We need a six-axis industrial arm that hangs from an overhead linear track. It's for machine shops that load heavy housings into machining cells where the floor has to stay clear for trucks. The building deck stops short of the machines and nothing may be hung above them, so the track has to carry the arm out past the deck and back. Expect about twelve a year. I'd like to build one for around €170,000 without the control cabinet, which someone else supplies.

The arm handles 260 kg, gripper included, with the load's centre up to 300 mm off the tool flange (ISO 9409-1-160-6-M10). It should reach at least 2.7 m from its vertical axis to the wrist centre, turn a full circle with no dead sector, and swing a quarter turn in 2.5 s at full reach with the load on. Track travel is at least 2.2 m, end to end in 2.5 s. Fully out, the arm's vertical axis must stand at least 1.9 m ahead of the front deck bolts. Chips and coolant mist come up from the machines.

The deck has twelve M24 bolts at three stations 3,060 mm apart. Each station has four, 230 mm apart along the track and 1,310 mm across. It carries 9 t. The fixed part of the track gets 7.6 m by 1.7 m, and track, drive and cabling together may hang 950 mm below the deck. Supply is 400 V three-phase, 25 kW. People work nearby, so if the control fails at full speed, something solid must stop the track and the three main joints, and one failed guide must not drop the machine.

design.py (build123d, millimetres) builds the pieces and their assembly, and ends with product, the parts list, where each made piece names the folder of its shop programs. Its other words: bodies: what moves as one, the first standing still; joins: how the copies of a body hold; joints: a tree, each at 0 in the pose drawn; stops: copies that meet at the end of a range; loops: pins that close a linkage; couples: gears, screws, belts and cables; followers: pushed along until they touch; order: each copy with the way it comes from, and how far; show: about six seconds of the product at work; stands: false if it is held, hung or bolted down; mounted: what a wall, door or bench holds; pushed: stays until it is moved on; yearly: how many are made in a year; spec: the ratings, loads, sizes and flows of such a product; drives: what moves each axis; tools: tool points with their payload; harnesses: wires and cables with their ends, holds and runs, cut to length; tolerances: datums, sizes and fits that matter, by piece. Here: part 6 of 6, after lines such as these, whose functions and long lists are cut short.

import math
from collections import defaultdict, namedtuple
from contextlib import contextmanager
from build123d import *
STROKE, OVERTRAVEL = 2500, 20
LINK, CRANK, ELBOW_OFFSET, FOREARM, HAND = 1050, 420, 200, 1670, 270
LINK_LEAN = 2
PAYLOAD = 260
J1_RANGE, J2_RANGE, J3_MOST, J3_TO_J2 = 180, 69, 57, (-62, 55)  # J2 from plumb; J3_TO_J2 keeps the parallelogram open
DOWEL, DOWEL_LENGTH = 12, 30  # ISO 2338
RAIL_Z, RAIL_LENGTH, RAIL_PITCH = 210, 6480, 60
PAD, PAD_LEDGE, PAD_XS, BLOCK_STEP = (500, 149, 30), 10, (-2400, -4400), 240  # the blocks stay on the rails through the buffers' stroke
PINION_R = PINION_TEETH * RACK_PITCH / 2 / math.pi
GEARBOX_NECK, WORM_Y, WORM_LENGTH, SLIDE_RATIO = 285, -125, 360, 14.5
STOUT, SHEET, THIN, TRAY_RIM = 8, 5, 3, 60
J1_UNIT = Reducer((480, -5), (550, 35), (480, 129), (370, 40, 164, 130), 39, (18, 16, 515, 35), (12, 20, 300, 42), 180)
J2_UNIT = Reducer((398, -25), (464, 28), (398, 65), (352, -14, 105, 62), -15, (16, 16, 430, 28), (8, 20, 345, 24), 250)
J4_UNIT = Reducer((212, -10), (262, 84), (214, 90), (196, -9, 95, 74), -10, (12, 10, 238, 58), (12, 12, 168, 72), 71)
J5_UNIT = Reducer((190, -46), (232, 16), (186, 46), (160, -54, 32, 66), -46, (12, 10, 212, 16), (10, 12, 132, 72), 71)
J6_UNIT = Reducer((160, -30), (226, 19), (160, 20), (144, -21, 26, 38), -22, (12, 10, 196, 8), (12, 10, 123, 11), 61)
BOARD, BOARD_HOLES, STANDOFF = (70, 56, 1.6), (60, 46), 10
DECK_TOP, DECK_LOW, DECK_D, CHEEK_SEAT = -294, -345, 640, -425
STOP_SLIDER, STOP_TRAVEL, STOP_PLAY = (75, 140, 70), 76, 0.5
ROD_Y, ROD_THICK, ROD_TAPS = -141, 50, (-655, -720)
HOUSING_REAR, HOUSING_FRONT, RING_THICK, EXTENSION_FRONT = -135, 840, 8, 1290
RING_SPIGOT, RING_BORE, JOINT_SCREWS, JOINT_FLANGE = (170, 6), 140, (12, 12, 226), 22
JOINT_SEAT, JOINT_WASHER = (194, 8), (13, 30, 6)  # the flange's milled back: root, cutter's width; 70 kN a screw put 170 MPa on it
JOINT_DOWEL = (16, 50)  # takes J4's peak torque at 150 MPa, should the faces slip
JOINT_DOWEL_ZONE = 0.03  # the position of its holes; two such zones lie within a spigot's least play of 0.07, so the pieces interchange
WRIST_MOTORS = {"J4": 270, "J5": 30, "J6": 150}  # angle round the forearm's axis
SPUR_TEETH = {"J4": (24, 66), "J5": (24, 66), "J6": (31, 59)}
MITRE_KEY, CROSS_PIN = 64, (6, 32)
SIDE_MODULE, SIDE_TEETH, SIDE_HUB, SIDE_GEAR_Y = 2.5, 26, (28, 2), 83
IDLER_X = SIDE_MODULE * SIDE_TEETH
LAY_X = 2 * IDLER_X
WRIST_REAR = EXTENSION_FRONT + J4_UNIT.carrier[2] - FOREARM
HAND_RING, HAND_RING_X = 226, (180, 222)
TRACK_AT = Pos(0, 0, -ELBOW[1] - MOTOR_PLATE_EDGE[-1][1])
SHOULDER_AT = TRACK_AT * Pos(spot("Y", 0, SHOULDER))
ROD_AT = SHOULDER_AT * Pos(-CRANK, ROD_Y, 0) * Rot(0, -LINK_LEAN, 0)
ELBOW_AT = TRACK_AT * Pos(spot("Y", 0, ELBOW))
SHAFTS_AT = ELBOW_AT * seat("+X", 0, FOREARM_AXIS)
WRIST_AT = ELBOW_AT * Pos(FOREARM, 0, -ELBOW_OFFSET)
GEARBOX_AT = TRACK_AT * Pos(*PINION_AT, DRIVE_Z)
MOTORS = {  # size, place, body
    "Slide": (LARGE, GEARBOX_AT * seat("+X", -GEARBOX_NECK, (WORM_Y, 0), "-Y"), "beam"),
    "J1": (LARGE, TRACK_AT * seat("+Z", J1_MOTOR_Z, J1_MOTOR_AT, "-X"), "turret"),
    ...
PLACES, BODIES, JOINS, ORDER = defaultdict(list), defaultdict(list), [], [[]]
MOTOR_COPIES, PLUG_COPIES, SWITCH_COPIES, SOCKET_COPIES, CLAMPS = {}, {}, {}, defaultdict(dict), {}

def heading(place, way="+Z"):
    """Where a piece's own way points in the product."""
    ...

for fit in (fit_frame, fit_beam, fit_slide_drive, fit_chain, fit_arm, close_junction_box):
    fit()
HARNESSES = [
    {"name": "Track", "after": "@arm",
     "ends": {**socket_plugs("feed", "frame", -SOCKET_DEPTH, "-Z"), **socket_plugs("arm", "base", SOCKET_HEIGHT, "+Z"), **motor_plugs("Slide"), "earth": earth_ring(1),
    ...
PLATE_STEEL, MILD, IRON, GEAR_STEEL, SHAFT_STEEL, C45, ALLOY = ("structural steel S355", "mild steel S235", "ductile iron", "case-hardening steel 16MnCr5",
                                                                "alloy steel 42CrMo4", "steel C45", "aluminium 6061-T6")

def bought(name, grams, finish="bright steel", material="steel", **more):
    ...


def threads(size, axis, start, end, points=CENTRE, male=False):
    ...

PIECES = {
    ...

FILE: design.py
    "Standoff": bought("hexagon standoff M3 x 10, male-female", 2, "brass", "brass", threads=threads(3, "Z", 0, -SHEET, male=True) + threads(3, "Z", STANDOFF, STANDOFF - 7)),
    "Needle bearing": bought("sealed drawn cup needle bearing HK2016, 20 x 26 x 16", 19, material="bearing steel"),
    "Key": bought("parallel key DIN6885 A 6 x 6 x 18, steel C45", 5, material=C45),
    "Grease nipple": bought("grease nipple M8, DIN 71412 A, straight", 5, "zinc steel", threads=threads(8, "Z", 0, -7, male=True)),
    "Dowel": {"bought": f"ISO2338 {DOWEL}x{DOWEL_LENGTH}"},
    "Joint dowel": {"bought": "ISO2338 {}x{}".format(*JOINT_DOWEL)},
    "Joint washer": bought("heavy washer DIN 7349 {} x {} x {}, hardened to 300 HV".format(*JOINT_WASHER), 27, "blackened steel"),
    "Diamond pin": bought(f"hardened and ground diamond dowel pin {DOWEL} x {DOWEL_LENGTH}", 21),
    "Cross pin": bought("heavy coiled spring pin ISO 8748 {} x {}".format(*CROSS_PIN), 5, material="spring steel"),
    "Idler pin": bought("hardened dowel pin ISO 8734 20 x 50", 123, material="bearing steel 100Cr6"),
}


def hinge(name, on, moves, place, way, limits=None):
    return {"name": name, "type": "hinge", "on": on, "moves": moves, "at": list(place.position), "axis": heading(place, way), **({"range": limits} if limits else {})}


def spins(body, on, place, way="+Z"):
    return hinge(body, on, body, place, way)


def geared(follows, drive, ratio, *between, unit=False):
    return {"follows": follows, "drive": drive, "ratio": ratio, "between": list(between), **({"unit": True} if unit else {})}


def drive(axis, rated, peak, speed, turns_with=None):
    return {"joint": axis, "by": MOTOR_COPIES[axis][:2], "rated": rated, "peak": peak, "speed": speed, "brake": True, **({"with": turns_with} if turns_with else {})}


def dowelled(face, spigot, fit, hole):
    """The dowel's hole is held to the joint's face and spigot; spigot and hole are heights over that face."""
    def at(r, height):
        return list((face * Pos(-r, 0, height)).position)
    register = at(RING_SPIGOT[0] / 2, spigot)
    return {"datums": [at(RING_SPIGOT[0] / 2 + 10, 0), register],
            "features": [{"at": register, "size": fit}, {"at": at(JOINT_SCREWS[2] / 2, hole), "size": "H7", "position": JOINT_DOWEL_ZONE}]}


product = {
    "name": "Six-axis industrial robot arm on an overhead linear track",
    "yearly": 12,
    "pieces": PIECES,
    "bodies": dict(BODIES),
    "joins": JOINS,  # the faces round the gear rooms are sealed with liquid gasket
    "joints": [
        {"name": "Slide", "type": "slide", "on": "frame", "moves": "beam", "at": list((TRACK_AT * Pos(sum(PAD_XS) / 2, 0, RAIL_Z)).position), "axis": [1, 0, 0], "range": [-STROKE, 0]},
        hinge("J1", "beam", "turret", TRACK_AT * Pos(0, 0, DECK_TOP + 80), "+Z", [-J1_RANGE, J1_RANGE]),
        {"name": "J1 stop", "type": "slide", "on": "turret", "moves": "stop pin", "at": list(PLACES["Stop pin"][0].position), "axis": [0, 1, 0], "range": [-STOP_TRAVEL, STOP_TRAVEL]},
        hinge("J2", "turret", "link", SHOULDER_AT, "+Y", [LINK_LEAN - J2_RANGE, LINK_LEAN + J2_RANGE]),
        # The controller keeps J3 - J2 within J3_TO_J2; at most a degree further one of the rod's eyes meets its buffer on the link.
        # Like any hung arm it can reach its own support: beam, frame and eye bolt, with 100 mm round them, are a keep-out zone of the safety controller.
        hinge("J3", "turret", "crank", SHOULDER_AT, "+Y", [LINK_LEAN - J2_RANGE + J3_TO_J2[0], J3_MOST]),
        hinge("elbow", "link", "forearm", ELBOW_AT, "+Y"),
        hinge("rod", "crank", "rod", ROD_AT, "+Y"),
        hinge("J4", "forearm", "wrist", WRIST_AT * Pos(WRIST_REAR, 0, 0), "+X", [-360, 360]),
        hinge("J5", "wrist", "tilt", WRIST_AT, "+Y", [-125, 125]),
        hinge("J6", "tilt", "flange", WRIST_AT * Pos(HAND_RING_X[1], 0, 0), "+X", [-360, 360]),
        *[spins(axis + " rotor", body, place) for axis, (_, place, body) in MOTORS.items()],
        spins("pinion", "beam", GEARBOX_AT),
        spins("J4 shaft", "forearm", SHAFTS_AT),
        spins("J5 shaft", "wrist", WRIST_AT, "+X"),
        spins("J6 shaft", "forearm", SHAFTS_AT * Pos(0, 0, HOUSING_REAR)),
        spins("J5 input", "wrist", WRIST_AT, "+Y"),
        *[spins(body, "tilt", WRIST_AT * Pos(x, -SIDE_GEAR_Y, 0), "+Y") for body, x in (("cross shaft", 0), ("idler", IDLER_X), ("lay shaft", LAY_X))],
        spins("J6 input", "tilt", WRIST_AT * Pos(HAND_RING_X[0], 0, 0), "+X"),
    ],
    "followers": [{"joint": "J1 stop", "between": ["Stop sleeve-1", "Base-1"], "pushed": True}],
    "stops": [{"joint": "J1 stop", "at": side * STOP_TRAVEL, "between": [f"J1 buffer-{k}", "Turret deck-1"]} for k, side in enumerate((-1, 1), 1)],
    "loops": [{"between": ["rod", "forearm"], "at": list((ROD_AT * Pos(0, ROD_THICK / 2, -LINK)).position), "axis": [0, 1, 0]}],
    "couples": [
        geared("pinion", "Slide", math.degrees(1 / PINION_R), "Slide pinion-1", "Rack-1"),
        geared("Slide rotor", "pinion", SLIDE_RATIO, "Slide gearbox worm-1", "Slide gearbox output-1", unit=True),
        geared("J1 rotor", "J1", J1_UNIT.ratio, "J1 reducer input-1", "J1 reducer case-1", unit=True),
        geared("J2 rotor", "J2", J2_UNIT.ratio, "J2 reducer input-1", "J2 reducer case-1", unit=True),
        geared("J3 rotor", "J3", -J2_UNIT.ratio, "J3 reducer input-1", "J3 reducer case-1", unit=True),
        geared("J4 shaft", "J4", J4_UNIT.ratio, "J4 reducer input-1", "J4 reducer carrier-1", unit=True),
        geared("J5 input", "J5", -J5_UNIT.ratio, "J5 reducer input-1", "J5 reducer case-1", unit=True),
        geared("J5 shaft", "J5 input", 1, "Large mitre gear-1", "Large mitre gear-2"),
        geared("J6 input", "J6", J6_UNIT.ratio, "J6 reducer input-1", "J6 reducer carrier-1", unit=True),
        geared("lay shaft", "J6 input", 1, "Small mitre gear-4", "Small mitre gear-2"),
        geared("idler", "lay shaft", -1, "Idler gear-1", "Side gear-2"),
        geared("cross shaft", "idler", -1, "Side gear-1", "Idler gear-1"),
        geared("J6 shaft", "cross shaft", -1, "Small mitre gear-1", "Small mitre gear-3"),
        *[geared(axis + " rotor", axis + " shaft", -SPUR_TEETH[axis][1] / SPUR_TEETH[axis][0], axis + " pinion-1", axis + " gear-1") for axis in WRIST_MOTORS],
    ],
    # Ratings lie under motor torque x ratio x efficiency (0.73 to 0.85). They last up to 1500 rpm of the large motors; the top speeds are for the
    # seconds of a move, on peak power. The rod takes the forearm's moment past J2 to J3: at the worst, weight and payload ask 8000 N m of J2
    # wherever the load's centre lies, and 7350 of J3, or 8270 with that centre 365 mm off the flange, which is the end of the load diagram.
    "drives": [drive("Slide", 7000, 14000, 1500), drive("J1", 4900, 12000, 100), drive("J2", 9000, 20000, 95), drive("J3", 9000, 14000, 95),
               drive("J4", 1700, 3400, 120), drive("J5", 1700, 3400, 120, "J4"), drive("J6", 950, 1900, 200, "J5")],
    "tools": [{"on": "Tool flange-1", "at": list((WRIST_AT * Pos(HAND, 0, 0)).position), "payload_kg": PAYLOAD}],
    "tolerances": {"Elbow housing": dowelled(ELBOW_AT.inverse() * SHAFTS_AT * Pos(0, 0, HOUSING_FRONT), -3, "H8", -5),
                   "Centring ring": dowelled(Pos(0, 0, RING_THICK), 3, "h7", -5),
                   "Forearm extension": dowelled(ELBOW_AT.inverse() * SHAFTS_AT * Pos(0, 0, HOUSING_FRONT + RING_THICK), 3, "H8", 5)},
    "harnesses": HARNESSES,
    "order": ORDER[0],
    "show": [
        {"move": {"J2": -35, "J3": -8, "J5": 98}, "seconds": 1.2},
        {"move": {"J2": 10, "J3": -20, "J5": 110, "J6": 90}, "seconds": 1},
        {"move": {"Slide": -2200, "J1": -90, "J2": 10, "J3": -5, "J5": 60}, "seconds": 2},
        {"move": {"J2": -40, "J3": -10, "J4": 90, "J5": -45, "J6": -90}, "seconds": 1.2},
        {"move": {"Slide": 0, "J1": 0, "J2": 0, "J3": 0, "J4": 0, "J5": 0, "J6": 0}, "seconds": 2},
    ],
    "stands": False,
    "mounted": ["Frame roof-1"],
    "spec": {"grams": 7250000, "volts": 400, "watts": 25000},  # the mass is an estimate: arm 1800 kg, track 5450 kg
}
